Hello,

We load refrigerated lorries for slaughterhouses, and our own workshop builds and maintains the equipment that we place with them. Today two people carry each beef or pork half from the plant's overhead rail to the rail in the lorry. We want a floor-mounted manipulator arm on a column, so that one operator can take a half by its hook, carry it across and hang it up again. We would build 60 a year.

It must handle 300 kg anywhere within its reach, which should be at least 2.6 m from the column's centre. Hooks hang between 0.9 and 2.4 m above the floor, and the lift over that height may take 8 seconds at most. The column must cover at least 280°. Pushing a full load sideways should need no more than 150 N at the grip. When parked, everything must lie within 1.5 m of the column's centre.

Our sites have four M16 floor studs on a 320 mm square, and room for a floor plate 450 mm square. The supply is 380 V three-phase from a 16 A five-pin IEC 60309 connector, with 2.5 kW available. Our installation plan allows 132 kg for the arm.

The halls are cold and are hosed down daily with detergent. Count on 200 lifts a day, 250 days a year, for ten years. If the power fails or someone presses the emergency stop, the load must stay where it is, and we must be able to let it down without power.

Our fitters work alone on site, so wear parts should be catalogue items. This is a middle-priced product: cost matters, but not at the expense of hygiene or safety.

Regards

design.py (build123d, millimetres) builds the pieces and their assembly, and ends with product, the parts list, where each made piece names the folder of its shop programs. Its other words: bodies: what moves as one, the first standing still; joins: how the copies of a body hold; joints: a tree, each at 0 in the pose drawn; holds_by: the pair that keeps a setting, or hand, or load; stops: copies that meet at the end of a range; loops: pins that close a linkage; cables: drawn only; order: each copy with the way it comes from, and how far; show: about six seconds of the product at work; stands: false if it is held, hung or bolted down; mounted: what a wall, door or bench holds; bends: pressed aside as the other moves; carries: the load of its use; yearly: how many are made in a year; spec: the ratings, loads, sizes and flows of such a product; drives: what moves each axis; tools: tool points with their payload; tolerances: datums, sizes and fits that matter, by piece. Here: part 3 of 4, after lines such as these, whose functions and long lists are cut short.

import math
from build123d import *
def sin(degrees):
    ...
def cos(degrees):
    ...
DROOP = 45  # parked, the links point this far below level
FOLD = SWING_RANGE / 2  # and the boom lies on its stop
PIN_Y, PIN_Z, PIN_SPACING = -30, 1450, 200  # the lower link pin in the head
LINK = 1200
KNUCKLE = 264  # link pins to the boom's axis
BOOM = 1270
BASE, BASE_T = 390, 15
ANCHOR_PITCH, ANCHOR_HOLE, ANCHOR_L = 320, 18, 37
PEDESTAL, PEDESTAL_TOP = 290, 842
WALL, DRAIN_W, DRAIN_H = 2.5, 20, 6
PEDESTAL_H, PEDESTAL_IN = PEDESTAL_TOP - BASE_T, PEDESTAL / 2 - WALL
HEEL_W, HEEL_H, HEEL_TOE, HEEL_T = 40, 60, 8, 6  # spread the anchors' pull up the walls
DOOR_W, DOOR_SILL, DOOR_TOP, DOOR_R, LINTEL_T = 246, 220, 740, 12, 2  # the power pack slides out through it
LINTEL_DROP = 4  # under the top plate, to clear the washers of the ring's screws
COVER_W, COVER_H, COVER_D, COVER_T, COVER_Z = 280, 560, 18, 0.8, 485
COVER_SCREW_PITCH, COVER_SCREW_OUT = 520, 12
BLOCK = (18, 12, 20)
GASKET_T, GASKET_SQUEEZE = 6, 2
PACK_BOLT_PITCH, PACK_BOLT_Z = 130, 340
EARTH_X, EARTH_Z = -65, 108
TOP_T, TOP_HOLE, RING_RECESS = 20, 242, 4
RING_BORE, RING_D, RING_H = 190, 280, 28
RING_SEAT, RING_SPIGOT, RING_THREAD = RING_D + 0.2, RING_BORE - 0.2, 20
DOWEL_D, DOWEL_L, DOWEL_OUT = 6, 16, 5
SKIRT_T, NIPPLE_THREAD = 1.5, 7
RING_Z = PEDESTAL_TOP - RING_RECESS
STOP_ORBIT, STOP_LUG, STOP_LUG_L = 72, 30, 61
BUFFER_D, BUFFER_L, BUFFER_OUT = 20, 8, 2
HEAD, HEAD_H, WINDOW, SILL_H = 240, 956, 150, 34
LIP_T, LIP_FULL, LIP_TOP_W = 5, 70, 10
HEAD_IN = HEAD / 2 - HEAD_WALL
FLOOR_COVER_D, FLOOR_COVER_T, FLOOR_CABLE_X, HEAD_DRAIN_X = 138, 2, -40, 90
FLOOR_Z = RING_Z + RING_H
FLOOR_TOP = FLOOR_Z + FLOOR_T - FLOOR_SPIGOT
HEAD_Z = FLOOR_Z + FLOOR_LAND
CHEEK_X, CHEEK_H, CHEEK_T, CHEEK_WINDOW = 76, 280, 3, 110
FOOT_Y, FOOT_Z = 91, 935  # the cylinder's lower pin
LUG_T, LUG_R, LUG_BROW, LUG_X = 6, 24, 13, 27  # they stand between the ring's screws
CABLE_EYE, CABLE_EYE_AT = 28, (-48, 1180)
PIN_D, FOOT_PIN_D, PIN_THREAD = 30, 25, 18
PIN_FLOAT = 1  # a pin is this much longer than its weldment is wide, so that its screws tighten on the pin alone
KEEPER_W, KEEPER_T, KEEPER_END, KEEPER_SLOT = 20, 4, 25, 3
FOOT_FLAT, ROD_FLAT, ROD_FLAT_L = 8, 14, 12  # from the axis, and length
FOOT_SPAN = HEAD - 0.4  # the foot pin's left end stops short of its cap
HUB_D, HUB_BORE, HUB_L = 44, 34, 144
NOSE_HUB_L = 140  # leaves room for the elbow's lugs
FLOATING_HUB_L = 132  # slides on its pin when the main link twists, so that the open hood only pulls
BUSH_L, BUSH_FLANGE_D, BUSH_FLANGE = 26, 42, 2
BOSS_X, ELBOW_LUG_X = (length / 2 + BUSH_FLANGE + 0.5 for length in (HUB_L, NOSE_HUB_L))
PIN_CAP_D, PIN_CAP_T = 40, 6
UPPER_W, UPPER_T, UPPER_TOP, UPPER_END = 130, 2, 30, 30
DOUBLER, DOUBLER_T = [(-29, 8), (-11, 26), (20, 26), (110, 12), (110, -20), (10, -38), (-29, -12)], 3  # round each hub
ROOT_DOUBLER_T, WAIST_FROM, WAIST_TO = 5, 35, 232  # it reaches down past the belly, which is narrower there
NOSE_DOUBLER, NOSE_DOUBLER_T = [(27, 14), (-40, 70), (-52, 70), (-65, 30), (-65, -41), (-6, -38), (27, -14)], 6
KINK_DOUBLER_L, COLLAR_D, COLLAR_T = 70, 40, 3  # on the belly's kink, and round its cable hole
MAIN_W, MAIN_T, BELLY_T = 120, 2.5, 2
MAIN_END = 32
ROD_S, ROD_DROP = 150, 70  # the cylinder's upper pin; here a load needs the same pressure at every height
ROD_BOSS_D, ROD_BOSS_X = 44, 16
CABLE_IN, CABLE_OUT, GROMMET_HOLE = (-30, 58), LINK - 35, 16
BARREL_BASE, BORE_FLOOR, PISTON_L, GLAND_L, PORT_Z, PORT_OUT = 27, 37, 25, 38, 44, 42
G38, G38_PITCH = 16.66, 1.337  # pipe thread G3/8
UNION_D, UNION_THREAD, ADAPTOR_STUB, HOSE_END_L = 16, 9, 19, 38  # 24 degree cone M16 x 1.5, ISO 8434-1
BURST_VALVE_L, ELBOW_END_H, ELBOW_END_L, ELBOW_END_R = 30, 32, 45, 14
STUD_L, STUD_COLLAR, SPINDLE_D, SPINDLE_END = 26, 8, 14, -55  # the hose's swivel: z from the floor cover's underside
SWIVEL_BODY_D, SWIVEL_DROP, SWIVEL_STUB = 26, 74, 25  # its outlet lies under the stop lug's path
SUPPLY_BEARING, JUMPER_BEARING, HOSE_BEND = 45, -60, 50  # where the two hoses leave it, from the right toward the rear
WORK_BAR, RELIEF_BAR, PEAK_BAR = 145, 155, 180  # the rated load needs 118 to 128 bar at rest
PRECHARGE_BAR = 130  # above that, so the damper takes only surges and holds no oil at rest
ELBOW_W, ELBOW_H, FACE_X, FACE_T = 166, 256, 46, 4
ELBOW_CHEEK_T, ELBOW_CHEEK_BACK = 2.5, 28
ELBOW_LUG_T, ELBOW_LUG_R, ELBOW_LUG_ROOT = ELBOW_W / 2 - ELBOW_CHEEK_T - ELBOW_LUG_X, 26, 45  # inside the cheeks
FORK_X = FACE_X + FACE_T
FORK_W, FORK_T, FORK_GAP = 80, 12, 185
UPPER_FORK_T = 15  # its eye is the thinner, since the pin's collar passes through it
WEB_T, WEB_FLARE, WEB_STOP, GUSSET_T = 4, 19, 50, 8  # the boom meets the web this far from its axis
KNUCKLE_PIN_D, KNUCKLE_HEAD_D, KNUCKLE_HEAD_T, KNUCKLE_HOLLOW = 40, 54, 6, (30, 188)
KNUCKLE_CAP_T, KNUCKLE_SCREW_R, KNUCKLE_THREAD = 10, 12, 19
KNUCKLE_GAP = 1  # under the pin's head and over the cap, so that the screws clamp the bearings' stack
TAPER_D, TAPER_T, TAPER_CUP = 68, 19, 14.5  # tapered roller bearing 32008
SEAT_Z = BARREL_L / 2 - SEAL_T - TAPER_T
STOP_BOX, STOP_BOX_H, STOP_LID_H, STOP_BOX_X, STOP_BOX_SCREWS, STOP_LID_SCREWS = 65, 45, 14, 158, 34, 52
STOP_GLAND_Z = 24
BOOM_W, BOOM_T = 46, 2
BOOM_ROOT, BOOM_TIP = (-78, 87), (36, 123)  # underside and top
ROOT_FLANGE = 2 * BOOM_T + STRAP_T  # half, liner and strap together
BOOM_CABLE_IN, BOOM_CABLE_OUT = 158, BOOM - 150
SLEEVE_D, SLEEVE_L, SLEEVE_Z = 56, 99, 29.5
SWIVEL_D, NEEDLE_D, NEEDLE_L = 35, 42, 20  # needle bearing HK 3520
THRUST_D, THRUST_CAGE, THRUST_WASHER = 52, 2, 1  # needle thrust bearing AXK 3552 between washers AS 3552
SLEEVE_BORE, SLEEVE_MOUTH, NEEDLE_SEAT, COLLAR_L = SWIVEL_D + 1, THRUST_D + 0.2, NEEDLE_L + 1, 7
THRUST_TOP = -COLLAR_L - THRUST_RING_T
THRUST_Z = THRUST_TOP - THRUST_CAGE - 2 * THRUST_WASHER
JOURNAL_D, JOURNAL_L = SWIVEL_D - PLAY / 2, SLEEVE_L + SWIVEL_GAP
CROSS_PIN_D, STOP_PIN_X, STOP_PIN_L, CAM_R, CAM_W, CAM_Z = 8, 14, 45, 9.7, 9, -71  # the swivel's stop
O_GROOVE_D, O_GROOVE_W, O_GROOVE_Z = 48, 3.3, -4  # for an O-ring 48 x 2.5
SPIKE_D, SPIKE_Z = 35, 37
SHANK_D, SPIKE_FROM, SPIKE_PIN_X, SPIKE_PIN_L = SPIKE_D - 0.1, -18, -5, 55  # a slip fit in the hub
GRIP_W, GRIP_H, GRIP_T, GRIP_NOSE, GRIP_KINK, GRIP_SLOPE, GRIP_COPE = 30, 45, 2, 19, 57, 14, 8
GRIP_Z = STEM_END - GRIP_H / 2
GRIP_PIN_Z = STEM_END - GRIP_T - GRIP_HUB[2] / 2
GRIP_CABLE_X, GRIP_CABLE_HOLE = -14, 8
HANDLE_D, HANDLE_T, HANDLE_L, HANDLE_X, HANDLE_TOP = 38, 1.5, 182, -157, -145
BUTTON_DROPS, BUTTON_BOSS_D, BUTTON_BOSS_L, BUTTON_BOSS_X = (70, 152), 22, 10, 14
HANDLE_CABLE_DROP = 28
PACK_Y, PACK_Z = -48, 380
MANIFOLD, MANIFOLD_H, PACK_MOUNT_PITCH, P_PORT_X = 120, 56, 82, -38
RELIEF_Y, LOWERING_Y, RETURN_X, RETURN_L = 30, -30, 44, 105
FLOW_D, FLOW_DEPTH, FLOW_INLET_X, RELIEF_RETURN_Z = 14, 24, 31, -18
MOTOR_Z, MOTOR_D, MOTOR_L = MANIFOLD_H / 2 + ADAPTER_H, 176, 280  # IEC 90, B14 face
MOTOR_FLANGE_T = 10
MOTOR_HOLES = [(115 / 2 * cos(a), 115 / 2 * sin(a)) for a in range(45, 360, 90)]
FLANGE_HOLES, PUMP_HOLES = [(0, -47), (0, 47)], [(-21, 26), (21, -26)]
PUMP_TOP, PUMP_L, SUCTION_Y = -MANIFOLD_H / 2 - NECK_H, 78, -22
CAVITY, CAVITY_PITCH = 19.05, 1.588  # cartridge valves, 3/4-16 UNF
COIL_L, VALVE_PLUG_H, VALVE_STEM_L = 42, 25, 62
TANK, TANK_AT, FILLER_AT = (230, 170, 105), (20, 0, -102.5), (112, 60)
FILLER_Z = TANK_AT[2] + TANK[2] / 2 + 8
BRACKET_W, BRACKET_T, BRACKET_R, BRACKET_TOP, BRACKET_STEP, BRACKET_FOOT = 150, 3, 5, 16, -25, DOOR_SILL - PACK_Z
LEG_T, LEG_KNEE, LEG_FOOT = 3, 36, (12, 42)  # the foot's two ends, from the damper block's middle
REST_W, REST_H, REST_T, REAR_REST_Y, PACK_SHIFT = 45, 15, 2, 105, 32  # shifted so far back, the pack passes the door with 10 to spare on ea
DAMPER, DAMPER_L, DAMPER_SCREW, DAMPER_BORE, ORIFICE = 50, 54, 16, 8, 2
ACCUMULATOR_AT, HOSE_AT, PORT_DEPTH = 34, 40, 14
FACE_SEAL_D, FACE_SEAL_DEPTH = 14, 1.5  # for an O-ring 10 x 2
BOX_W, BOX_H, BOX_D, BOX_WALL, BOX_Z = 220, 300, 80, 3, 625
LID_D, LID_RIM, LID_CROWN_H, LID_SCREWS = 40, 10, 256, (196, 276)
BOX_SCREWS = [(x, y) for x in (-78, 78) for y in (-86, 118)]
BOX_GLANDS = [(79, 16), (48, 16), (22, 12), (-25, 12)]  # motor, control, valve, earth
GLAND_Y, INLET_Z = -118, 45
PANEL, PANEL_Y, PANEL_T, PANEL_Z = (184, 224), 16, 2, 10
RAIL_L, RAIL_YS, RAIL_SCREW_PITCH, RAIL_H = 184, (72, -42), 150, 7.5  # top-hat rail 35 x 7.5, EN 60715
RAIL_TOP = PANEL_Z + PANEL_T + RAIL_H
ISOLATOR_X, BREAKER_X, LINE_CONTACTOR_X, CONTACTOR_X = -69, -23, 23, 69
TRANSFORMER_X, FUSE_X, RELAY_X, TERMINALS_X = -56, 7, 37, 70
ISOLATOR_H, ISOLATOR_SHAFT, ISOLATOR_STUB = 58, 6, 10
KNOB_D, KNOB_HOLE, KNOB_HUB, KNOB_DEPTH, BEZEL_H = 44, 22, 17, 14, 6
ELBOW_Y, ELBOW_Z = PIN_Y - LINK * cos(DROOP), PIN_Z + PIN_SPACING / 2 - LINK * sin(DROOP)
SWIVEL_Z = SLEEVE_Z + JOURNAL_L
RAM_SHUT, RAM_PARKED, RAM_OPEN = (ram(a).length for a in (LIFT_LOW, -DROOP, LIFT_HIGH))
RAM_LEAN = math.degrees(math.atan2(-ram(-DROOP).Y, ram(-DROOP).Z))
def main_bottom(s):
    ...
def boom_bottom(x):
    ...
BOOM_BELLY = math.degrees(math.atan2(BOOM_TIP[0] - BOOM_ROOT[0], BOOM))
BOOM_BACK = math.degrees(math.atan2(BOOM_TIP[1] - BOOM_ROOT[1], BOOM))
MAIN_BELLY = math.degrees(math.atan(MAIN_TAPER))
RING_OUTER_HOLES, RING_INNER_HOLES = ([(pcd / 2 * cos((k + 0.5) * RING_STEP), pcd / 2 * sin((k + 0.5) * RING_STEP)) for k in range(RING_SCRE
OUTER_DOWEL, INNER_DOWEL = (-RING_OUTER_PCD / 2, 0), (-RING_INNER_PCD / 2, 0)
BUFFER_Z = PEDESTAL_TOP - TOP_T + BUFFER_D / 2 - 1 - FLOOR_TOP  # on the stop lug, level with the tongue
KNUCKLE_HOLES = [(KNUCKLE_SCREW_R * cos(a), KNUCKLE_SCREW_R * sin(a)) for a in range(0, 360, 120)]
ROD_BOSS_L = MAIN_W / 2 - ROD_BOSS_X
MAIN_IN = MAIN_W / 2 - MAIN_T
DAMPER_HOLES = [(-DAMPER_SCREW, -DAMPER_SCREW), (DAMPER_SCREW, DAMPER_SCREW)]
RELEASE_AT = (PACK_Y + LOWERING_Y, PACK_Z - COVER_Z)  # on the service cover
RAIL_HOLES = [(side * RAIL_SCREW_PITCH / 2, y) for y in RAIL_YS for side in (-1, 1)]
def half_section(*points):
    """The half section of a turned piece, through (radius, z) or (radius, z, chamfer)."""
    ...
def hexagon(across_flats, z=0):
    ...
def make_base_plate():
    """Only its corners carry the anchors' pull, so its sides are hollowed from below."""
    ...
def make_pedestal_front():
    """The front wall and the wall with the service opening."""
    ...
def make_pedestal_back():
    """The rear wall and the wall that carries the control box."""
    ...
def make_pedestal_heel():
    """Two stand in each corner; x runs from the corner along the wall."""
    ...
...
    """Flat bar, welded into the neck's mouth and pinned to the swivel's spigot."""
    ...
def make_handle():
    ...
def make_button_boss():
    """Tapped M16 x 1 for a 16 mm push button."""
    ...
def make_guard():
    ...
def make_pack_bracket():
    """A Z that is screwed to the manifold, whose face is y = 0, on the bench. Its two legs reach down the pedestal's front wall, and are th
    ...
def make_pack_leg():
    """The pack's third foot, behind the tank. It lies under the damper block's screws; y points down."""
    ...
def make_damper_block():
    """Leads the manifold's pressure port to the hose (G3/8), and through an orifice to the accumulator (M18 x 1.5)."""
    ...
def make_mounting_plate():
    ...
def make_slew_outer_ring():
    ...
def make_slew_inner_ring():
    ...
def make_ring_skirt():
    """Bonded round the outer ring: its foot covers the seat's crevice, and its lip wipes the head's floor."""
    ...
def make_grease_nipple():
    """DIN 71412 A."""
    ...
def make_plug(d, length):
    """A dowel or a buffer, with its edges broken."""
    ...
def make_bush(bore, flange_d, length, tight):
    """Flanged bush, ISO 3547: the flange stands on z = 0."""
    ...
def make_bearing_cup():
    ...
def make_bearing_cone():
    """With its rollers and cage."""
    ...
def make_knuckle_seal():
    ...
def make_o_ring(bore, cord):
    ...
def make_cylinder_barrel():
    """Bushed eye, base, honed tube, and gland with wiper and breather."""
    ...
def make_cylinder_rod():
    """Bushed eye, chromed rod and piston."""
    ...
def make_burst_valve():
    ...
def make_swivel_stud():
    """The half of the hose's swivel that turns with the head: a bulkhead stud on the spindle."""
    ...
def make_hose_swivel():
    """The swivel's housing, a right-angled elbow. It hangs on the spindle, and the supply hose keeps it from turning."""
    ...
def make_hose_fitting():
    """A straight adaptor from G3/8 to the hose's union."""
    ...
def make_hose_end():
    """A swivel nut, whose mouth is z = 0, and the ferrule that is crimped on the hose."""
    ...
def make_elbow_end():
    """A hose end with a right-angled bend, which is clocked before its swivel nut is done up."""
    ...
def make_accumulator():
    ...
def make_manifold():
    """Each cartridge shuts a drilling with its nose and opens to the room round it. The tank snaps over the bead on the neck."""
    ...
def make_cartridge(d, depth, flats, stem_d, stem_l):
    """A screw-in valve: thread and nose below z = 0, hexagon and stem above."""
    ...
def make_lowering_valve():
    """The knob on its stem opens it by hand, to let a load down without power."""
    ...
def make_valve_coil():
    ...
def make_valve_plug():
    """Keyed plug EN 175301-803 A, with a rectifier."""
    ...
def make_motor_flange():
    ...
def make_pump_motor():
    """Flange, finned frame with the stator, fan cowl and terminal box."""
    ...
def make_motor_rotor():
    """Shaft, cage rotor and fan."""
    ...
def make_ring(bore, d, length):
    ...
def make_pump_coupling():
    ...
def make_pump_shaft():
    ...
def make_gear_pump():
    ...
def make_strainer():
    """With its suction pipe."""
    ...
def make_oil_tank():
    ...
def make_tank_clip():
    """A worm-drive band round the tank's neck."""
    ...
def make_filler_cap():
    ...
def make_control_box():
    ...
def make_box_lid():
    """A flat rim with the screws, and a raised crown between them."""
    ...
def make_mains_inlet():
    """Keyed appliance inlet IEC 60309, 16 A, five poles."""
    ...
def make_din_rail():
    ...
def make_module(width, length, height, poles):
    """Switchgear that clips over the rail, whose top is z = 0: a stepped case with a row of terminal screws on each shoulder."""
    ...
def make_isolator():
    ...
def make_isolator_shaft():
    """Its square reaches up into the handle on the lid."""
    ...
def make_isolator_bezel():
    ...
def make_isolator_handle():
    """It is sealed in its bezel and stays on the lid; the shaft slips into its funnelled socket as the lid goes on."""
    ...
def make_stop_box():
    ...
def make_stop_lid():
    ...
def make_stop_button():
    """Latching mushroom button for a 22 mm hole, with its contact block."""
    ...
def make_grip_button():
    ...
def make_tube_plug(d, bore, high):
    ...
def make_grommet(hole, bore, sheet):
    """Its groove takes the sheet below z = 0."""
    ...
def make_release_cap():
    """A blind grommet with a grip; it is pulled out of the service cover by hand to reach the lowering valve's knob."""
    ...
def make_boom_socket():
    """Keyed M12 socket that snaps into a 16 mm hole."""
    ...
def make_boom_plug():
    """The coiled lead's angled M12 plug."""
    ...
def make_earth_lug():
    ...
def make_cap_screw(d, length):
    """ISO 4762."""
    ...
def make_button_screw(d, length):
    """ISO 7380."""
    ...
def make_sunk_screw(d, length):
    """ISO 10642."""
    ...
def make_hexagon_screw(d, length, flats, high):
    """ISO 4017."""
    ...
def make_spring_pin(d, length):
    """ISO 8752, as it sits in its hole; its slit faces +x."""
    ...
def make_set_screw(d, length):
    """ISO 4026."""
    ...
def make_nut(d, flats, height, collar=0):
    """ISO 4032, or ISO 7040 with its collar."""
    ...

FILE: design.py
def make_stud(d, length):
    with BuildPart() as stud:
        revolve(half_section((0, -length), (d / 2, -length, 0.6), (d / 2, 0, 0.6), (0, 0)))
    return stud.part


def make_gland(d, cable):
    flats, top = d + 3, 13 + 0.75 * d
    with BuildPart() as gland:
        revolve(half_section((0, -8), (d / 2, -8), (d / 2, 5.5), (0.56 * flats, 5.5), (0.56 * flats, top, 2.5), (0, top)))
        extrude(hexagon(flats), 3.5)
        Hole(cable / 2)
    return gland.part


# ================================================================ where the links lie, parked
def facing(origin, z_dir, x_dir=None):
    return Location(Plane(origin, x_dir=x_dir, z_dir=z_dir))


FORWARD = Rot(0, 0, -90)  # turns a link's x to the front
HERE = Location()
AT_MAIN = Pos(0, PIN_Y, PIN_Z) * FORWARD * Rot(0, DROOP, 0)
AT_UPPER = Pos(0, 0, PIN_SPACING) * AT_MAIN
AT_ELBOW = Pos(0, ELBOW_Y, ELBOW_Z) * FORWARD
AT_KNUCKLE = AT_ELBOW * Pos(KNUCKLE, 0, 0)
AT_BOOM = AT_KNUCKLE * Rot(0, 0, FOLD)
AT_SWIVEL = AT_BOOM * Pos(BOOM, 0, SWIVEL_Z)
AT_SPIKE = AT_SWIVEL * facing((0, 0, SPIKE_Z), (1, 0, 0), (0, 0, 1))
AT_NECK = AT_SWIVEL * Pos(-GRIP_KINK, 0, GRIP_Z)
AT_ARM = AT_NECK * Rot(0, -GRIP_SLOPE, 0)
AT_GRIP_HUB = AT_SWIVEL * Pos(0, 0, GRIP_PIN_Z)
AT_HANDLE = AT_SWIVEL * Pos(HANDLE_X, 0, HANDLE_TOP)
AT_RAM = Pos(0, FOOT_Y, FOOT_Z) * FORWARD * Rot(0, RAM_LEAN, 0)
AT_PORT = AT_RAM * facing((0, PORT_OUT, PORT_Z), (0, 1, 0), (0, 0, 1))
AT_PORT_END = AT_PORT * Pos(0, 0, BURST_VALVE_L - UNION_THREAD)
AT_STUD = Pos(0, 0, FLOOR_TOP) * Rot(0, 0, JUMPER_BEARING)
AT_STUD_END = AT_STUD * Pos(0, 0, STUD_L - UNION_THREAD)
AT_HOUSING = Pos(0, 0, FLOOR_TOP) * Rot(0, 0, SUPPLY_BEARING)
AT_UPPER_END = AT_HOUSING * facing((SWIVEL_STUB - UNION_THREAD, 0, -SWIVEL_DROP), (1, 0, 0), (0, 0, -1))
AT_PACK = Pos(0, PACK_Y, PACK_Z)
AT_DAMPER = AT_PACK * facing((P_PORT_X, MANIFOLD / 2, 0), (0, 1, 0), (1, 0, 0))
AT_HOSE = AT_DAMPER * facing((0, -DAMPER / 2, HOSE_AT), (0, -1, 0))
AT_LOWER_END = AT_HOSE * Pos(0, 0, ADAPTOR_STUB - UNION_THREAD)
AT_COIL = AT_PACK * facing((MANIFOLD / 2 + 9, LOWERING_Y, 0), (1, 0, 0), (0, 0, 1))
AT_VALVE_PLUG = AT_COIL * facing((19, 0, COIL_L / 2), (1, 0, 0), (0, 0, -1))
AT_BOX = facing((-PEDESTAL / 2, 0, BOX_Z), (-1, 0, 0), (0, -1, 0))
AT_COVER = facing((PEDESTAL / 2, 0, COVER_Z), (1, 0, 0), (0, 1, 0))
AT_STOP_BOX = AT_ELBOW * Pos(STOP_BOX_X, 0, -FORK_GAP / 2 - FORK_T) * Rot(180, 0, 0)
AT_EARTH = facing((EARTH_X, -PEDESTAL_IN, EARTH_Z), (0, 1, 0), (-1, 0, 0))
AT_LINK_IN = AT_MAIN * facing((-MAIN_END, *CABLE_IN), (-1, 0, 0))
AT_LINK_OUT = AT_MAIN * facing((CABLE_OUT, 0, main_bottom(CABLE_OUT)), (sin(MAIN_BELLY), 0, -cos(MAIN_BELLY)))
AT_BOOM_IN, AT_BOOM_OUT = (AT_BOOM * Pos(x, 0, boom_bottom(x)) * Rot(0, -BOOM_BELLY, 0) * Rot(180, 0, 0) for x in (BOOM_CABLE_IN, BOOM_CABLE_OUT))
AT_GRIP_IN = AT_ARM * Pos(GRIP_CABLE_X, 0, GRIP_H / 2)
HEAD_PINS = [facing((0, PIN_Y, PIN_Z + up), (1, 0, 0), (0, 0, 1)) for up in (0, PIN_SPACING)]
ELBOW_PINS = [facing((0, ELBOW_Y, ELBOW_Z + up * PIN_SPACING / 2), (1, 0, 0), (0, 0, 1)) for up in (-1, 1)]
FOOT_PIN = facing((0, FOOT_Y, FOOT_Z), (-1, 0, 0), (0, 0, 1))
ROD_PIN = AT_MAIN * facing((ROD_S, 0, -ROD_DROP), (0, 1, 0), (0, 0, -1))
HUBS = [(HEAD_PINS[0], HUB_L), (ELBOW_PINS[0], NOSE_HUB_L), (HEAD_PINS[1], HUB_L), (ELBOW_PINS[1], FLOATING_HUB_L)]  # the main link's two, then the upper link's
AT_CABLE_EYE = Pos(CABLE_EYE_AT[0], HEAD_IN - CABLE_EYE / 2, CABLE_EYE_AT[1])
AT_FLOOR_COVER = Pos(0, 0, FLOOR_TOP + FLOOR_COVER_T)
AT_FORK_TOP = AT_KNUCKLE * Pos(0, 0, FORK_GAP / 2 + UPPER_FORK_T)
AT_FORK_FOOT = AT_KNUCKLE * Rot(180, 0, 0) * Pos(0, 0, FORK_GAP / 2 + FORK_T)
AT_KNOB = AT_BOX * Pos(ISOLATOR_X, RAIL_YS[0], BOX_D + LID_D)


def both_ends(places, out):
    """For each axis the two places that lie this far out from its middle and look outward, +z first."""
    return [place * turn * Pos(0, 0, out) for place in places for turn in (HERE, Rot(180, 0, 0))]


def pin_ends(place, width):
    """Where the caps sit on a pin: flush with the weldment, and standing off it."""
    return [place * Pos(0, 0, width / 2), place * Rot(180, 0, 0) * Pos(0, 0, width / 2 + PIN_FLOAT)]


def square(pitch_x, pitch_y, z=0):
    return [Pos(x * pitch_x / 2, y * pitch_y / 2, z) for y in (-1, 1) for x in (-1, 1)]


def from_below(holes, z):
    return [Pos(x, y, z) * Rot(180, 0, 0) for x, y in holes]


def doublers(link, s, width, way=1):
    """Both places round the hub at s, this far apart; with way -1 their x points back to the head."""
    return [link * facing((s, side * width / 2, 0), (0, -way, 0), (way, 0, 0)) for side in (1, -1)]


def on_rail(rail, x):
    return AT_BOX * Pos(x, RAIL_YS[rail], RAIL_TOP)


def on_manifold(side, y):
    return AT_PACK * facing((side * MANIFOLD / 2, y, 0), (side, 0, 0), (0, 0, 1))


def each(places, piece):
    return [place * piece for place in places]


COVER_FIXINGS = [(side, COVER_Z + up * COVER_SCREW_PITCH / 2) for up in (-1, 1) for side in (-1, 1)]
PACK_BOLTS = [facing((side * PACK_BOLT_PITCH / 2, -PEDESTAL / 2, PACK_BOLT_Z), (0, -1, 0)) for side in (-1, 1)]
BUTTONS = [AT_HANDLE * facing((BUTTON_BOSS_X, 0, -drop), (1, 0, 0)) for drop in BUTTON_DROPS]
BOX_GLAND_PLACES = [AT_BOX * Pos(x, GLAND_Y, -WALL) * Rot(180, 0, 0) for x, _ in BOX_GLANDS]
FLIP = Rot(180, 0, 0)
HEELS = [Rot(0, 0, turn) * Pos(PEDESTAL_IN, PEDESTAL_IN, BASE_T) * place for turn in range(0, 360, 90)
         for place in (facing((-WALL, -HEEL_T / 2, 0), (0, 1, 0), (-1, 0, 0)), facing((-HEEL_T / 2, -HEEL_T, 0), (-1, 0, 0), (0, -1, 0)))]
AT_TOP_LINER = AT_BOOM * Pos(0, 0, BOOM_ROOT[1] - BOOM_T) * Rot(0, -BOOM_BACK, 0)
AT_BOTTOM_LINER = AT_BOOM * Pos(0, 0, BOOM_ROOT[0]) * Rot(0, -BOOM_BELLY, 0) * Pos(0, 0, BOOM_T)
MANIFOLD_SCREWS = [AT_PACK * facing((side * PACK_MOUNT_PITCH / 2, -MANIFOLD / 2 - BRACKET_T, 0), (0, -1, 0)) for side in (-1, 1)]
HEAD_CAPS, HEAD_SLOTS = zip(*[pin_ends(place, HEAD) for place in HEAD_PINS])
ELBOW_CAPS, ELBOW_SLOTS = zip(*[pin_ends(place, ELBOW_W) for place in ELBOW_PINS])
PIN_CAPS = [FOOT_PIN * FLIP * Pos(0, 0, FOOT_SPAN / 2 + PIN_FLOAT), FOOT_PIN * Pos(0, 0, HEAD / 2), *ELBOW_CAPS, *pin_ends(ROD_PIN, MAIN_W)]

if __name__ == "__main__":
    assembly = Compound(children=[
        HERE * make_base_plate(),  # Base plate-1
        Pos(0, 0, BASE_T) * make_pedestal_front(),  # Pedestal front-1
        Pos(0, 0, BASE_T) * make_pedestal_back(),  # Pedestal back-1
        *each(HEELS, make_pedestal_heel()),  # Pedestal heel
        Pos(0, 0, PEDESTAL_TOP) * make_top_plate(),  # Top plate-1

        facing((PEDESTAL_IN, 0, PEDESTAL_TOP - TOP_T - LINTEL_DROP), (1, 0, 0), (0, 1, 0)) * make_door_lintel(),  # Door lintel-1
        *each([Pos(0, -PEDESTAL_IN, DOOR_SILL), Pos(0, REAR_REST_Y, DOOR_SILL) * Rot(0, 0, 180)], make_pack_rest()),  # Pack rest
        *each([Pos(PEDESTAL / 2, side * (COVER_W / 2 - COVER_T - BLOCK[1] / 2), z) for side, z in COVER_FIXINGS], make_cover_block()),  # Cover block
        AT_COVER * make_cover_gasket(),  # Cover gasket-1
        AT_COVER * Pos(0, 0, GASKET_T - GASKET_SQUEEZE + COVER_D) * make_service_cover(),  # Service cover-1
        AT_COVER * Pos(*RELEASE_AT, GASKET_T - GASKET_SQUEEZE + COVER_D) * make_release_cap(),  # Release cap-1
        *each([facing((PEDESTAL / 2 + COVER_SCREW_OUT, side * COVER_W / 2, z), (0, side, 0)) for side, z in COVER_FIXINGS], make_button_screw(5, 10)),  # Cover screw
        *each(square(ANCHOR_PITCH, ANCHOR_PITCH, ANCHOR_L), make_stud(16, ANCHOR_L)),  # Anchor stud
        *each(square(ANCHOR_PITCH, ANCHOR_PITCH, BASE_T), make_ring(17, 30, 3)),  # Anchor washer
        *each(square(ANCHOR_PITCH, ANCHOR_PITCH, BASE_T + 3), make_nut(16, 24, 14.8)),  # Anchor nut
        Pos(0, 0, RING_Z) * make_slew_outer_ring(),  # Slew outer ring-1
        Pos(0, 0, RING_Z) * make_slew_inner_ring(),  # Slew inner ring-1
        *each(from_below(RING_OUTER_HOLES, PEDESTAL_TOP - TOP_T), make_ring(10.5, 20, 2)),  # Ring washer
        *each(from_below(RING_OUTER_HOLES, PEDESTAL_TOP - TOP_T - 2), make_cap_screw(10, 35)),  # Outer ring screw
        *each([Pos(x, y, FLOOR_TOP) for x, y in RING_INNER_HOLES], make_cap_screw(10, 30)),  # Inner ring screw
        *each([Pos(*OUTER_DOWEL, RING_Z + DOWEL_OUT - DOWEL_L), Pos(*INNER_DOWEL, FLOOR_Z - DOWEL_OUT)], make_plug(DOWEL_D, DOWEL_L)),  # Ring dowel
        Pos(0, 0, RING_Z) * make_ring_skirt(),  # Ring skirt-1
        facing((0, RING_D / 2, RING_Z + RING_H / 2), (0, 1, 0), (1, 0, 0)) * make_grease_nipple(),  # Grease nipple-1

        Pos(0, 0, FLOOR_Z) * make_head_floor(),  # Head floor-1
        Pos(0, -STOP_ORBIT, FLOOR_TOP) * make_stop_lug(),  # Stop lug-1
        *each(both_ends([facing((0, -STOP_ORBIT, FLOOR_TOP + BUFFER_Z), (1, 0, 0))], STOP_LUG / 2 + BUFFER_OUT - BUFFER_L), make_plug(BUFFER_D + 0.2, BUFFER_L)),  # Stop buffer
        Pos(0, 0, FLOOR_TOP) * make_floor_cover(),  # Floor cover-1
        AT_FLOOR_COVER * Pos(FLOOR_CABLE_X, 0, 0) * make_grommet(GROMMET_HOLE, 8, FLOOR_COVER_T),  # Floor grommet-1
        Pos(0, 0, HEAD_Z) * make_head_side_right(),  # Head side right-1
        Pos(0, 0, HEAD_Z) * make_head_side_left(),  # Head side left-1
        *each([Pos(0, 0, PIN_Z + PIN_SPACING / 2) * Rot(0, turn, 0) * Pos(CHEEK_X, 0, 0) for turn in (0, 180)], make_head_cheek()),  # Head cheek
        *each(both_ends(HEAD_PINS, HEAD / 2), make_head_boss()),  # Head boss
        *each([facing((side * WINDOW / 2, LIP_T / 2 - HEAD_IN, FLOOR_TOP), (0, -side, 0), (side, 0, 0)) for side in (1, -1)], make_lip_doubler()),  # Lip doubler
        facing((0, -HEAD_IN, FLOOR_TOP), (0, -1, 0), (1, 0, 0)) * make_head_sill(),  # Head sill-1
        AT_CABLE_EYE * make_cable_eye(),  # Cable eye-1
        Pos(0, 0, HEAD_Z + HEAD_H) * make_head_cap(),  # Head cap-1
        *each([facing((x, FOOT_Y, FOOT_Z), (1, 0, 0), (0, 1, 0)) for x in (LUG_X, -LUG_X - LUG_T)], make_cylinder_lug()),  # Cylinder lug
        *each(HEAD_PINS, make_head_pin()),  # Head pin
        *each(HEAD_CAPS, make_head_pin_cap()),  # Head pin cap
        FOOT_PIN * make_foot_pin(),  # Foot pin-1
        *each(ELBOW_PINS, make_elbow_pin()),  # Elbow pin
        *each(PIN_CAPS, make_pin_cap()),  # Pin cap
        *each([p * Pos(0, 0, PIN_CAP_T) for p in (*HEAD_CAPS, *PIN_CAPS)], make_sunk_screw(8, 20)),  # Pin screw
        *each([slots[0] * Pos(PIN_SPACING / 2, 0, 0) for slots in (HEAD_SLOTS, ELBOW_SLOTS)], make_pin_keeper()),  # Pin keeper
        *each([p * Pos(0, 0, KEEPER_T) for p in (*HEAD_SLOTS, *ELBOW_SLOTS)], make_button_screw(8, 20)),  # Keeper screw

        AT_RAM * make_cylinder_barrel(),  # Cylinder barrel-1
        AT_RAM * Pos(0, 0, RAM_PARKED) * make_cylinder_rod(),  # Cylinder rod-1
        AT_PORT * make_burst_valve(),  # Burst valve-1
        AT_STUD * make_swivel_stud(),  # Swivel stud-1
        AT_STUD * Pos(0, 0, FLOOR_COVER_T) * make_nut(UNION_D, 22, 6),  # Bulkhead nut-1
        AT_HOUSING * make_hose_swivel(),  # Hose swivel-1
        *each([AT_STUD_END, AT_PORT_END], make_elbow_end()),  # Elbow hose end
        *each([AT_UPPER_END, AT_LOWER_END], make_hose_end()),  # Hose end

        AT_MAIN * make_main_link_right(),  # Main link right-1
        AT_MAIN * make_main_link_left(),  # Main link left-1
        AT_MAIN * make_link_belly(),  # Link belly-1
        AT_MAIN * make_link_nose(),  # Link nose-1
        *each(both_ends([ROD_PIN], ROD_BOSS_X), make_rod_boss()),  # Rod boss
        *each([p * facing((ROD_FLAT + 8, 0, 0), (1, 0, 0)) for p in both_ends([ROD_PIN], ROD_BOSS_X + ROD_BOSS_L / 2)], make_set_screw(6, 8)),  # Rod pin screw
        ROD_PIN * make_rod_pin(),  # Rod pin-1
        AT_UPPER * make_upper_link(),  # Upper link-1
        *each(doublers(AT_MAIN, 0, 2 * MAIN_IN - ROOT_DOUBLER_T), make_root_doubler()),  # Root doubler
        *each(doublers(AT_MAIN, LINK, 2 * MAIN_IN - NOSE_DOUBLER_T), make_nose_doubler()),  # Nose doubler
        AT_MAIN * make_kink_doubler(),  # Kink doubler-1
        AT_LINK_OUT * FLIP * Pos(0, 0, BELLY_T) * make_cable_collar(),  # Cable collar-1
        *each(doublers(AT_UPPER, 0, UPPER_W + DOUBLER_T), make_link_doubler()),  # Link doubler
        *each(doublers(AT_UPPER, LINK, UPPER_W - 2 * UPPER_T - DOUBLER_T, -1), make_hood_doubler()),  # Hood doubler
        *each(HEAD_PINS, make_link_hub()),  # Link hub
        ELBOW_PINS[0] * make_nose_hub(),  # Nose hub-1
        ELBOW_PINS[1] * make_floating_hub(),  # Floating hub-1
        *each([end for pin, length in HUBS for end in both_ends([pin], length / 2)], make_bush(PIN_D, BUSH_FLANGE_D, BUSH_L, 0.06)),  # Link bush
        *each([AT_LINK_IN, AT_CABLE_EYE], make_grommet(GROMMET_HOLE, 8, BELLY_T)),  # Link grommet
        AT_LINK_OUT * make_grommet(GROMMET_HOLE, 8, BELLY_T + COLLAR_T),  # Belly grommet-1

        AT_ELBOW * facing((FACE_X, 0, 0), (1, 0, 0), (0, 1, 0)) * make_elbow_face(),  # Elbow face-1
        *each([AT_ELBOW * facing((0, y, 0), (0, -1, 0), (1, 0, 0)) for y in (ELBOW_W / 2, ELBOW_CHEEK_T - ELBOW_W / 2)], make_elbow_cheek()),  # Elbow cheek
        *each([AT_ELBOW * facing((0, side * (ELBOW_LUG_X + ELBOW_LUG_T / 2), up * PIN_SPACING / 2), (0, -up, 0), (1, 0, 0)) for up in (-1, 1) for side in (1, -1)], make_elbow_lug()),  # Elbow lug
        *each([AT_ELBOW, AT_ELBOW * FLIP], make_fork_web()),  # Fork web
        *each([AT_ELBOW * facing((FORK_X, side * FORK_W / 2, up * (FORK_GAP + GUSSET_T) / 2), (0, 0, side), (1, 0, 0)) for up in (1, -1) for side in (1, -1)], make_fork_gusset()),  # Fork gusset
        AT_FORK_TOP * make_upper_fork_plate(),  # Upper fork plate-1
        AT_FORK_FOOT * make_lower_fork_plate(),  # Lower fork plate-1
        AT_FORK_TOP * make_knuckle_pin(),  # Knuckle pin-1
        AT_FORK_TOP * Pos(0, 0, KNUCKLE_GAP + KNUCKLE_HEAD_T) * make_tube_plug(KNUCKLE_HOLLOW[0] + 4, KNUCKLE_HOLLOW[0], 3),  # Knuckle plug-1
        AT_FORK_FOOT * make_knuckle_cap(),  # Knuckle cap-1
        *each([AT_FORK_FOOT * Pos(x, y, KNUCKLE_CAP_T) for x, y in KNUCKLE_HOLES], make_sunk_screw(8, 25)),  # Knuckle screw
        AT_KNUCKLE * Pos(0, 0, -FORK_GAP / 2) * make_knuckle_spacer(),  # Knuckle spacer-1
        AT_KNUCKLE * Pos(0, 0, -SEAT_Z) * make_cone_spacer(),  # Cone spacer-1
        *each(both_ends([AT_KNUCKLE], SEAT_Z), make_bearing_cone()),  # Bearing cone
        *each(both_ends([AT_KNUCKLE], SEAT_Z), make_bearing_cup()),  # Bearing cup
        *each(both_ends([AT_KNUCKLE], SEAT_Z + TAPER_T), make_knuckle_seal()),  # Knuckle seal
        AT_STOP_BOX * make_stop_box(),  # Stop box-1
        *each([AT_STOP_BOX * Pos(side * STOP_BOX_SCREWS / 2, 0, BOX_WALL) for side in (-1, 1)], make_cap_screw(4, 10)),  # Stop box screw
        AT_STOP_BOX * Pos(0, 0, STOP_BOX_H) * make_stop_lid(),  # Stop box lid-1
        *each([AT_STOP_BOX * p for p in square(STOP_LID_SCREWS, STOP_LID_SCREWS, STOP_BOX_H + STOP_LID_H)], make_cap_screw(4, 25)),  # Stop lid screw
        AT_STOP_BOX * Pos(0, 0, STOP_BOX_H + STOP_LID_H) * make_stop_button(),  # Emergency stop button-1
        *each([AT_STOP_BOX * Pos(0, 0, STOP_BOX_H + STOP_LID_H - BOX_WALL) * FLIP, AT_KNOB * Pos(0, 0, -BOX_WALL) * FLIP], make_nut(22, 27, 4)),  # Panel nut
        *each([AT_STOP_BOX * facing((side * STOP_BOX / 2, 0, STOP_GLAND_Z), (side, 0, 0)) for side in (-1, 1)] + BOX_GLAND_PLACES[:2], make_gland(16, 10)),  # Gland M16

        AT_BOOM * make_boom_half_left(),  # Boom half left-1
        AT_BOOM * make_boom_half_right(),  # Boom half right-1
        AT_TOP_LINER * make_top_liner(),  # Top liner-1
        AT_BOTTOM_LINER * make_bottom_liner(),  # Bottom liner-1
        AT_TOP_LINER * Pos(0, 0, -BOOM_T) * make_top_strap(),  # Top strap-1
        AT_BOTTOM_LINER * Pos(0, 0, BOOM_T) * make_bottom_strap(),  # Bottom strap-1
        AT_BOOM * Pos(WEB_STOP, 0, 0) * make_boom_rib(),  # Boom rib-1
        AT_BOOM * make_boom_barrel(),  # Boom barrel-1
        AT_BOOM * Pos(BOOM, 0, SLEEVE_Z) * make_tip_sleeve(),  # Tip sleeve-1
        *each([AT_SWIVEL * Pos(0, 0, z) for z in (THRUST_Z - NEEDLE_SEAT, NEEDLE_SEAT - NEEDLE_L - JOURNAL_L)], make_ring(SWIVEL_D, NEEDLE_D, NEEDLE_L)),  # Needle bearing
        *each([AT_SWIVEL * Pos(0, 0, z) for z in (THRUST_Z, THRUST_TOP - THRUST_WASHER)], make_ring(SWIVEL_D + 0.1, THRUST_D - 0.1, THRUST_WASHER)),  # Thrust washer
        AT_SWIVEL * Pos(0, 0, THRUST_Z + THRUST_WASHER) * make_ring(SWIVEL_D + 0.1, THRUST_D - 0.3, THRUST_CAGE),  # Thrust cage-1
        AT_SWIVEL * facing((STOP_PIN_X, -STOP_PIN_L / 2, CAM_Z), (0, 1, 0), (0, 0, -1)) * make_spring_pin(CROSS_PIN_D, STOP_PIN_L),  # Swivel stop pin-1
        AT_BOOM_IN * make_grommet(GROMMET_HOLE, 10, ROOT_FLANGE),  # Boom grommet-1
        AT_BOOM_OUT * make_boom_socket(),  # Boom socket-1
        AT_BOOM_OUT * make_boom_plug(),  # Lead plug-1

        AT_SWIVEL * make_swivel_shaft(),  # Swivel shaft-1
        AT_SWIVEL * Pos(0, 0, THRUST_TOP) * make_thrust_ring(),  # Thrust ring-1
        AT_SPIKE * make_spike(),  # Spike-1
        AT_SWIVEL * facing((SPIKE_PIN_X, -SPIKE_PIN_L / 2, SPIKE_Z), (0, 1, 0), (0, 0, -1)) * make_spring_pin(CROSS_PIN_D, SPIKE_PIN_L),  # Spike pin-1
        AT_SWIVEL * Pos(0, 0, O_GROOVE_Z) * make_o_ring(O_GROOVE_D, 2.5),  # Swivel O-ring-1
        AT_NECK * make_grip_neck(),  # Grip neck-1
        AT_ARM * make_grip_arm(),  # Grip arm-1
        AT_GRIP_HUB * make_grip_hub(),  # Grip hub-1
        AT_GRIP_HUB * facing((0, -GRIP_W / 2, 0), (0, 1, 0), (0, 0, -1)) * make_spring_pin(CROSS_PIN_D, GRIP_W),  # Grip pin-1
        AT_HANDLE * make_handle(),  # Handle-1
        *each(both_ends([AT_HANDLE * Pos(0, 0, -HANDLE_L / 2)], HANDLE_L / 2), make_tube_plug(HANDLE_D, HANDLE_D - 2 * HANDLE_T, 4)),  # Handle plug
        *each(BUTTONS, make_button_boss()),  # Button boss
        BUTTONS[0] * Pos(0, 0, BUTTON_BOSS_L) * make_grip_button(),  # Raise button-1
        BUTTONS[1] * Pos(0, 0, BUTTON_BOSS_L) * make_grip_button(),  # Lower button-1
        AT_SWIVEL * make_guard(),  # Guard-1
        *each([AT_GRIP_IN, AT_HANDLE * facing((HANDLE_D / 2 - GRIP_T, 0, -HANDLE_CABLE_DROP), (-1, 0, 0))], make_grommet(GRIP_CABLE_HOLE, 4, GRIP_T)),  # Grip grommet

        AT_PACK * make_manifold(),  # Manifold-1
        AT_PACK * Pos(0, 0, MANIFOLD_H / 2) * make_motor_flange(),  # Motor flange-1
        AT_PACK * Pos(0, 0, MOTOR_Z) * make_pump_motor(),  # Pump motor-1
        AT_PACK * Pos(0, 0, MOTOR_Z) * make_motor_rotor(),  # Motor rotor-1
        *each([AT_PACK * Pos(0, 0, MOTOR_Z + z) for z in (12, 180)], make_ring(25, 52, 15)),  # Motor bearing
        AT_PACK * Pos(0, 0, MOTOR_Z - 85) * make_pump_coupling(),  # Pump coupling-1
        AT_PACK * Pos(0, 0, PUMP_TOP) * make_gear_pump(),  # Gear pump-1
        AT_PACK * Pos(0, 0, PUMP_TOP - 20) * make_pump_shaft(),  # Pump shaft-1
        *each([AT_PACK * p for p in from_below(MOTOR_HOLES, MOTOR_Z - MOTOR_FLANGE_T)], make_cap_screw(8, 20)),  # Motor screw
        *each([AT_PACK * p for p in from_below(FLANGE_HOLES, PUMP_TOP)], make_cap_screw(8, 80)),  # Flange screw
        *each([AT_PACK * p for p in from_below(PUMP_HOLES, PUMP_TOP - PUMP_L)], make_cap_screw(8, 90)),  # Pump screw
        AT_PACK * Pos(0, SUCTION_Y, PUMP_TOP - PUMP_L) * make_strainer(),  # Strainer-1
        AT_PACK * Pos(RETURN_X, 0, PUMP_TOP + 10 - RETURN_L) * make_ring(8, 12, RETURN_L),  # Return pipe-1
        AT_PACK * make_oil_tank(),  # Oil tank-1
        AT_PACK * Pos(0, 0, PUMP_TOP + 1) * make_tank_clip(),  # Tank clip-1
        AT_PACK * Pos(*FILLER_AT, FILLER_Z) * make_filler_cap(),  # Filler cap-1
        on_manifold(1, RELIEF_Y) * make_cartridge(CAVITY, 32, 22, 16, 48),  # Relief valve-1
        on_manifold(-1, RELIEF_Y) * make_cartridge(CAVITY, 32, 22, 14, 11),  # Check valve-1
        on_manifold(1, LOWERING_Y) * make_lowering_valve(),  # Lowering valve-1
        on_manifold(1, 0) * make_cartridge(FLOW_D, FLOW_DEPTH, 17, 8, 30),  # Flow valve-1
        AT_COIL * make_valve_coil(),  # Valve coil-1
        AT_VALVE_PLUG * make_valve_plug(),  # Valve plug-1
        AT_COIL * Pos(0, 0, COIL_L) * make_nut(12, 18, 6),  # Coil nut-1
        AT_VALVE_PLUG * Pos(0, 0, VALVE_PLUG_H) * make_cap_screw(3, 30),  # Plug screw-1
        AT_PACK * Pos(0, -MANIFOLD / 2, 0) * make_pack_bracket(),  # Pack bracket-1
        *each(MANIFOLD_SCREWS, make_ring(10.5, 20, 2)),  # Manifold washer
        *each([p * Pos(0, 0, 2) for p in MANIFOLD_SCREWS], make_hexagon_screw(10, 20, 16, 6.4)),  # Manifold screw
        *each(PACK_BOLTS, make_button_screw(8, 16)),  # Pack bolt
        *each([p * FLIP * Pos(0, 0, WALL + BRACKET_T) for p in PACK_BOLTS], make_nut(8, 14, 6.5)),  # Weld nut
        AT_DAMPER * make_damper_block(),  # Damper block-1
        AT_DAMPER * Pos(0, 0, FACE_SEAL_DEPTH / 2) * make_o_ring(10, 2),  # Damper O-ring-1
        AT_DAMPER * Pos(0, 0, DAMPER_L) * make_pack_leg(),  # Pack leg-1
        *each([AT_DAMPER * Pos(x, y, DAMPER_L + LEG_T) for x, y in DAMPER_HOLES], make_cap_screw(6, 70)),  # Damper screw
        AT_DAMPER * facing((DAMPER / 2, 0, ACCUMULATOR_AT), (1, 0, 0)) * make_accumulator(),  # Accumulator-1
        AT_HOSE * make_hose_fitting(),  # Hose fitting-1

        AT_BOX * make_control_box(),  # Control box-1
        AT_BOX * Pos(0, 0, BOX_D) * make_box_lid(),  # Control box lid-1
        *each([AT_BOX * p for p in square(*LID_SCREWS, BOX_D + LID_RIM)], make_cap_screw(5, 20)),  # Lid screw

        AT_BOX * Pos(0, 0, PANEL_Z) * make_mounting_plate(),  # Mounting plate-1
        *each([AT_BOX * Pos(x, y, PANEL_Z + PANEL_T) for x, y in BOX_SCREWS], make_button_screw(6, 25)),  # Box screw
        *each([AT_BOX * p for p in from_below(BOX_SCREWS, -WALL)] + [AT_EARTH * Pos(0, 0, 1)], make_nut(6, 10, 5.2, 1.8)),  # Lock nut
        *each([AT_BOX * Pos(0, y, PANEL_Z + PANEL_T) for y in RAIL_YS], make_din_rail()),  # DIN rail
        *each([AT_BOX * Pos(x, y, PANEL_Z + PANEL_T + 1) for x, y in RAIL_HOLES], make_button_screw(4, 8)),  # Rail screw
        *each([AT_BOX * p for p in from_below(RAIL_HOLES, PANEL_Z)], make_nut(4, 7, 3.2)),  # Rail nut
        on_rail(0, ISOLATOR_X) * make_isolator(),  # Isolator-1
        on_rail(0, ISOLATOR_X) * Pos(0, 0, ISOLATOR_H) * make_isolator_shaft(),  # Isolator shaft-1
        on_rail(0, BREAKER_X) * make_module(45, 80, 72, 3),  # Motor breaker-1
        on_rail(0, LINE_CONTACTOR_X) * make_module(45, 80, 78, 4),  # Line contactor-1
        on_rail(0, CONTACTOR_X) * make_module(45, 80, 78, 4),  # Contactor-1
        on_rail(1, TRANSFORMER_X) * make_module(72, 70, 70, 4),  # Transformer-1
        on_rail(1, FUSE_X) * make_module(35, 70, 60, 2),  # Fuse holder-1
        on_rail(1, RELAY_X) * make_module(22.5, 70, 80, 4),  # Safety relay-1
        on_rail(1, TERMINALS_X) * make_module(42, 50, 48, 8),  # Terminal strip-1
        AT_KNOB * make_isolator_bezel(),  # Isolator bezel-1
        AT_KNOB * make_isolator_handle(),  # Isolator handle-1
        AT_BOX * facing((0, -BOX_H / 2, INLET_Z), (0, -1, 0), (0, 0, 1)) * make_mains_inlet(),  # Mains inlet-1
        *each(BOX_GLAND_PLACES[2:], make_gland(12, 6)),  # Gland M12
        AT_EARTH * make_earth_lug(),  # Earth lug-1
        AT_EARTH * Pos(0, 0, -WALL) * FLIP * make_button_screw(6, 12),  # Earth stud-1
    ])


# ================================================================ the product
def copies(name, *numbers):
    return [f"{name}-{n}" for n in numbers]


def run(name, count):
    return copies(name, *range(1, count + 1))


def point(place, at=(0, 0, 0)):
    return [round(v, 2) for v in (place * Pos(*at)).position]


def way(place, along):
    return [round(v, 4) for v in ((place * Pos(*along)).position - place.position).normalized()]


def via(body, place, *stations):
    """Stations of a cable, each a point and a heading in the frame of place."""
    return [[body, point(place, at), way(place, heading)] for at, heading in stations]


def put(names, side=None, travel=40):
    step = {"put": [names] if isinstance(names, str) else names}
    return step | {"from": list(side), "travel": travel} if side else step


def tapped(d, pitch, start, end, male=False):
    return {"male": male, "d": d, "pitch": pitch, "from": list(start), "to": list(end)}


def made(name, material="stainless steel 304", finish="stainless steel", **more):
    return {name: {"folder": name.lower().replace(" ", "_"), "material": material, "finish": finish, **more}}


def bought(name, grams, material, finish, *threads):
    return {"bought": name, "grams": grams, "material": material, "finish": finish} | ({"threads": list(threads)} if threads else {})


def fastener(size):
    return {"bought": size, "material": "stainless steel 304", "finish": "stainless steel"}


def capped(caps, screws, side):
    return [put(caps, side, 20), put(screws, side, 30)]


UP, DOWN, LEFT, RIGHT, FRONT, REAR = (0, 0, 1), (0, 0, -1), (-1, 0, 0), (1, 0, 0), (0, -1, 0), (0, 1, 0)
X, Y, Z, BACK_X, BACK_Y, BACK_Z = RIGHT, REAR, UP, LEFT, FRONT, DOWN  # the same, in a link's own frame
UNDER_LINK, OUTBOARD, INBOARD = way(AT_MAIN, BACK_Z), way(AT_BOOM, X), way(AT_BOOM, BACK_X)
MOTOR = "three-phase motor 380 V 2.2 kW 5 A, 1420 rpm, IEC 90 B14, IP55"
PUMP = "gear pump, group 1, 3.7 cm3 a turn, 230 bar"
CYLINDER = "stainless steel hydraulic cylinder 50/30 x 257, single-acting, bushed eyes, 210 bar"
SLEW_RING = "crossed roller slewing bearing 190 x 280 x 28, static moment 24 kN m, sealed, zinc-nickel plated and black passivated"
HOSE_SWIVEL = "ball bearing rotary union, 90 degree bulkhead elbow, 24 degree cones M16 x 1.5, 350 bar"
THRUST_BEARING = "needle thrust bearing AXK 3552 with two washers AS 3552"
TAPER_BEARING = "tapered roller bearing 32008"
ENCLOSURE = "enclosure 300 x 220 x 120 IP65"
ISOLATOR = "main isolator switch with shaft, 3-pole 400 V 16 A"
DOOR_HANDLE = "door-coupling rotary handle for a 22 mm hole, lockable, IP65"
STOP_ENCLOSURE = "push-button enclosure 65 x 65 IP66"
CARTRIDGE_THREAD = tapped(CAVITY, CAVITY_PITCH, (0, 0, 0), (0, 0, -10), True)
BOX_BLUE = "#a9c3e0 plastic"

PLAIN = ["Base plate", "Pedestal front", "Pedestal back", "Pedestal heel", "Door lintel", "Top plate", "Cover block", "Service cover", "Pack rest", "Pack bracket", "Pack leg",
         "Head floor", "Floor cover", "Stop lug", "Head side right", "Head side left", "Head cheek", "Head boss", "Lip doubler", "Head sill", "Head cap", "Cylinder lug", "Cable eye", "Pin cap", "Pin keeper",
         "Main link right", "Main link left", "Link belly", "Link nose", "Rod boss", "Upper link", "Root doubler", "Nose doubler", "Kink doubler", "Cable collar", "Link doubler", "Hood doubler", "Link hub", "Nose hub", "Floating hub",
         "Elbow face", "Elbow cheek", "Elbow lug", "Fork web", "Fork gusset", "Upper fork plate", "Lower fork plate", "Knuckle cap", "Knuckle spacer", "Cone spacer",
         "Boom half left", "Boom half right", "Top liner", "Bottom liner", "Top strap", "Bottom strap", "Boom rib", "Boom barrel", "Tip sleeve", "Thrust ring",
         "Grip neck", "Grip arm", "Grip hub", "Handle", "Button boss", "Guard"]
PINS = ["Head pin", "Elbow pin", "Foot pin", "Rod pin", "Knuckle pin", "Swivel shaft"]
BOOM_HALVES, LINERS, STRAPS = ["Boom half left-1", "Boom half right-1"], ["Top liner-1", "Bottom liner-1"], ["Top strap-1", "Bottom strap-1"]
ALL_HUBS = ["Link hub-1", "Nose hub-1", "Link hub-2", "Floating hub-1"]
SWITCHGEAR = [["Isolator-1", "Motor breaker-1", "Line contactor-1", "Contactor-1"], ["Transformer-1", "Fuse holder-1", "Safety relay-1", "Terminal strip-1"]]

pieces = {
    **{k: v for name in PLAIN for k, v in made(name).items()},
    **{k: v for name in PINS for k, v in made(name, "stainless steel 420").items()},
    **made("Spike", finish="chrome"),
    **made("Head pin cap", "phosphor bronze", "bronze"),
    **made("Cover gasket", "foam", "black rubber"),  # closed-cell EPDM, self-adhesive
    **made("Damper block", "aluminium 6061-T6", "aluminium"),
    **made("Mounting plate", "aluminium 5052-H32", "aluminium"),
    "Slew outer ring": bought(SLEW_RING, 3370, "bearing steel 100Cr6", "blackened steel", *[tapped(10, 1.5, (x, y, 0), (x, y, RING_THREAD)) for x, y in RING_OUTER_HOLES],
                              tapped(6, 1, (0, RING_D / 2, RING_H / 2), (0, RING_D / 2 - NIPPLE_THREAD, RING_H / 2))),
    "Slew inner ring": bought(SLEW_RING, 3180, "bearing steel 100Cr6", "blackened steel", *[tapped(10, 1.5, (x, y, RING_H), (x, y, RING_H - RING_THREAD)) for x, y in RING_INNER_HOLES]),
    "Ring skirt": bought("slewing ring lip seal profile NBR, joined to a ring of 280", 65, "rubber NBR", "black rubber"),
    "Grease nipple": bought("grease nipple DIN 71412 A M6", 3, "stainless steel 304", "stainless steel", tapped(6, 1, (0, 0, 0), (0, 0, -5.5), True)),
    "Stop buffer": bought("polyurethane buffer 20 x 8, 90 Shore A", 3, "TPU", "black rubber"),
    "Link bush": bought("flanged PTFE composite bush 30 x 34 x 26, ISO 3547", 50, "phosphor bronze", "bronze"),
    "Needle bearing": bought("drawn cup needle bearing HK 3520 2RS", 41, "bearing steel 100Cr6", "steel"),
    "Thrust washer": bought(THRUST_BEARING, 9, "bearing steel 100Cr6", "steel"),
    "Thrust cage": bought(THRUST_BEARING, 10, "bearing steel 100Cr6", "steel"),
    "Bearing cone": bought(TAPER_BEARING, 180, "bearing steel 100Cr6", "steel"),
    "Bearing cup": bought(TAPER_BEARING, 95, "bearing steel 100Cr6", "steel"),
    "Knuckle seal": bought("shaft seal 48 x 68 x 8 NBR", 22, "rubber NBR", "black rubber"),
    "Swivel O-ring": {"bought": "ORING 48x2.5", "material": "rubber NBR"},
    "Damper O-ring": {"bought": "ORING 10x2", "material": "rubber NBR"},
    "Cylinder barrel": bought(CYLINDER, 3250, "stainless steel 316", "stainless steel", tapped(G38, G38_PITCH, (0, PORT_OUT, PORT_Z), (0, PORT_OUT - 13, PORT_Z))),
    "Cylinder rod": bought(CYLINDER, 2480, "stainless steel 316", "chrome"),
    "Burst valve": bought("hose-burst valve, G3/8 with ED seal to a 24 degree cone M16 x 1.5, 350 bar", 80, "stainless steel 316", "stainless steel", tapped(G38, G38_PITCH, (0, 0, 0), (0, 0, -11), True),
                          tapped(UNION_D, 1.5, (0, 0, BURST_VALVE_L - 12), (0, 0, BURST_VALVE_L), True)),
    "Hose swivel": bought(HOSE_SWIVEL, 230, "stainless steel 316", "stainless steel", tapped(UNION_D, 1.5, (SWIVEL_STUB - 12, 0, -SWIVEL_DROP), (SWIVEL_STUB, 0, -SWIVEL_DROP), True)),
    "Swivel stud": bought(HOSE_SWIVEL, 100, "stainless steel 316", "stainless steel", tapped(UNION_D, 1.5, (0, 0, 0), (0, 0, STUD_L), True)),
    "Bulkhead nut": bought("bulkhead lock nut M16 x 1.5 with sealing ring", 10, "stainless steel 316", "stainless steel", tapped(UNION_D, 1.5, (0, 0, 0), (0, 0, 6))),
    "Elbow hose end": bought("90 degree hose end with swivel nut M16 x 1.5 and O-ring seal, for DN6 hose, 315 bar", 65, "stainless steel 316", "stainless steel", tapped(UNION_D, 1.5, (0, 0, 0), (0, 0, UNION_THREAD))),
    "Hose fitting": bought("straight adaptor, G3/8 with ED seal to a 24 degree cone M16 x 1.5, 315 bar", 45, "stainless steel 316", "stainless steel", tapped(G38, G38_PITCH, (0, 0, 0), (0, 0, -10), True),
                           tapped(UNION_D, 1.5, (0, 0, 7), (0, 0, ADAPTOR_STUB), True)),
    "Hose end": bought("hose end with swivel nut M16 x 1.5 and O-ring seal, for DN6 hose, 315 bar", 50, "stainless steel 316", "stainless steel", tapped(UNION_D, 1.5, (0, 0, 0), (0, 0, UNION_THREAD))),
    "Accumulator": bought(f"diaphragm accumulator 0.075 l, 250 bar, precharged to {PRECHARGE_BAR} bar, M18 x 1.5 with ED seal", 700, "structural steel S355", "black paint", tapped(18, 1.5, (0, 0, 0), (0, 0, -11), True)),
    "Manifold": bought("power pack centre manifold, 250 bar", 1900, "aluminium A380", "aluminium",
                       *[tapped(10, 1.5, (x, -MANIFOLD / 2, 0), (x, 17 - MANIFOLD / 2, 0)) for x in (-PACK_MOUNT_PITCH / 2, PACK_MOUNT_PITCH / 2)],
                       *[tapped(6, 1, (P_PORT_X + x, MANIFOLD / 2, -y), (P_PORT_X + x, MANIFOLD / 2 - 19, -y)) for x, y in DAMPER_HOLES],
                       *[tapped(d, pitch, (side * MANIFOLD / 2, y, 0), (side * (MANIFOLD / 2 - 12), y, 0))
                         for d, pitch, side, y in ((CAVITY, CAVITY_PITCH, 1, RELIEF_Y), (CAVITY, CAVITY_PITCH, -1, RELIEF_Y), (CAVITY, CAVITY_PITCH, 1, LOWERING_Y), (FLOW_D, 1.5, 1, 0))],
                       *[tapped(8, 1.25, (x, y, PUMP_TOP), (x, y, PUMP_TOP + 16)) for x, y in PUMP_HOLES], tapped(12, 1, (RETURN_X, 0, PUMP_TOP), (RETURN_X, 0, PUMP_TOP + 12))),
    "Motor flange": bought("power pack adaptor flange for IEC 90 B14", 700, "aluminium A380", "aluminium", *[tapped(8, 1.25, (x, y, 0), (x, y, 16)) for x, y in FLANGE_HOLES]),
    "Pump motor": bought(MOTOR, 10200, "aluminium A380", "black paint", *[tapped(8, 1.25, (x, y, 0), (x, y, 13)) for x, y in MOTOR_HOLES]),
    "Motor rotor": bought(MOTOR, 4600, "steel C45", "steel"),
    "Motor bearing": bought(MOTOR, 130, "bearing steel 100Cr6", "steel"),
    "Pump coupling": bought("keyed pump coupling, 24 to 12", 300, "steel C45", "blackened steel"),
    "Pump shaft": bought(PUMP, 70, "case-hardening steel 16MnCr5", "steel"),
    "Gear pump": bought(PUMP, 930, "aluminium 6061-T6", "aluminium", tapped(G38, G38_PITCH, (0, SUCTION_Y, -PUMP_L), (0, SUCTION_Y, 12 - PUMP_L))),
    "Strainer": bought("suction strainer with pipe, G3/8", 30, "PA6", "grey plastic", tapped(G38, G38_PITCH, (0, 0, 0), (0, 0, 10), True)),
    "Return pipe": bought(f"return pipe M12 x 1, {RETURN_L} long", 10, "PA6", "white plastic", tapped(12, 1, (0, 0, RETURN_L - 10), (0, 0, RETURN_L), True)),
    "Oil tank": bought("power pack oil tank, 3.5 l", 450, "HDPE", "clear", tapped(18, 1.5, (*FILLER_AT, FILLER_Z), (*FILLER_AT, FILLER_Z - 10))),
    "Tank clip": bought("worm-drive hose clip 110 to 130", 35, "stainless steel 304", "stainless steel"),
    "Filler cap": bought("filler and breather cap M18 x 1.5", 20, "PA6", "#c0281e plastic", tapped(18, 1.5, (0, 0, 0), (0, 0, -8), True)),
    "Relief valve": bought(f"relief valve cartridge, set to {RELIEF_BAR} bar", 140, "steel C45", "zinc steel", CARTRIDGE_THREAD),
    "Check valve": bought("check valve cartridge, 350 bar", 70, "steel C45", "zinc steel", CARTRIDGE_THREAD),
    "Lowering valve": bought("seated 2/2 valve cartridge, normally closed, with manual override, 250 bar", 125, "steel C45", "zinc steel", CARTRIDGE_THREAD, tapped(12, 1.75, (0, 0, VALVE_STEM_L), (0, 0, 48), True)),
    "Flow valve": bought("pressure-compensated flow valve cartridge, 4.9 l/min", 45, "steel C45", "zinc steel", tapped(FLOW_D, 1.5, (0, 0, 0), (0, 0, -10), True)),
    "Valve coil": bought("solenoid coil 24 V RAC (for rectified AC), 20 W", 160, "PA6-GF30", "black plastic", tapped(3, 0.5, (19, 0, COIL_L / 2), (11, 0, COIL_L / 2))),
    "Valve plug": bought("valve plug EN 175301-803 A with rectifier, 24 V", 25, "PA6-GF30", "black plastic"),
    "Control box": bought(ENCLOSURE, 750, "PC-ABS V0", BOX_BLUE,
                          *[tapped(5, 0.8, point(p), point(p, (0, 0, -16))) for p in square(*LID_SCREWS, BOX_D)],
                          *[tapped(d, 1.5, (x, GLAND_Y, 0), (x, GLAND_Y, 6)) for x, d in BOX_GLANDS], tapped(32, 1.5, (0, -BOX_H / 2, INLET_Z), (0, BOX_WALL - BOX_H / 2, INLET_Z))),
    "Control box lid": bought(ENCLOSURE, 420, "PC-ABS V0", BOX_BLUE),
    "Mains inlet": bought("appliance inlet IEC 60309, 16 A 400 V, 3P+N+E, IP67", 130, "PA6 V0", "#c0281e plastic", tapped(32, 1.5, (0, 0, 0), (0, 0, -13), True)),
    "DIN rail": bought("top-hat rail 35 x 7.5 x 184, EN 60715", 62, "galvanised steel DX51D", "zinc steel"),
    "Isolator": bought(ISOLATOR, 140, "PA6 V0", "dark grey plastic"),
    "Isolator shaft": bought(ISOLATOR, 20, "mild steel S235", "zinc steel"),
    "Isolator bezel": bought(DOOR_HANDLE, 20, "PA6 V0", "dark grey plastic", tapped(KNOB_HOLE, 1.5, (0, 0, 0), (0, 0, -KNOB_DEPTH), True)),
    "Isolator handle": bought(DOOR_HANDLE, 15, "PA6 V0", "dark grey plastic"),
    "Motor breaker": bought("motor protection circuit breaker 400 V, 4 to 6.3 A", 260, "PA6 V0", "dark grey plastic"),
    **{name: bought("contactor, 3-pole 400 V 9 A with 1 NO + 1 NC, coil 24 V AC", 320, "PA6 V0", "white plastic") for name in ("Line contactor", "Contactor")},
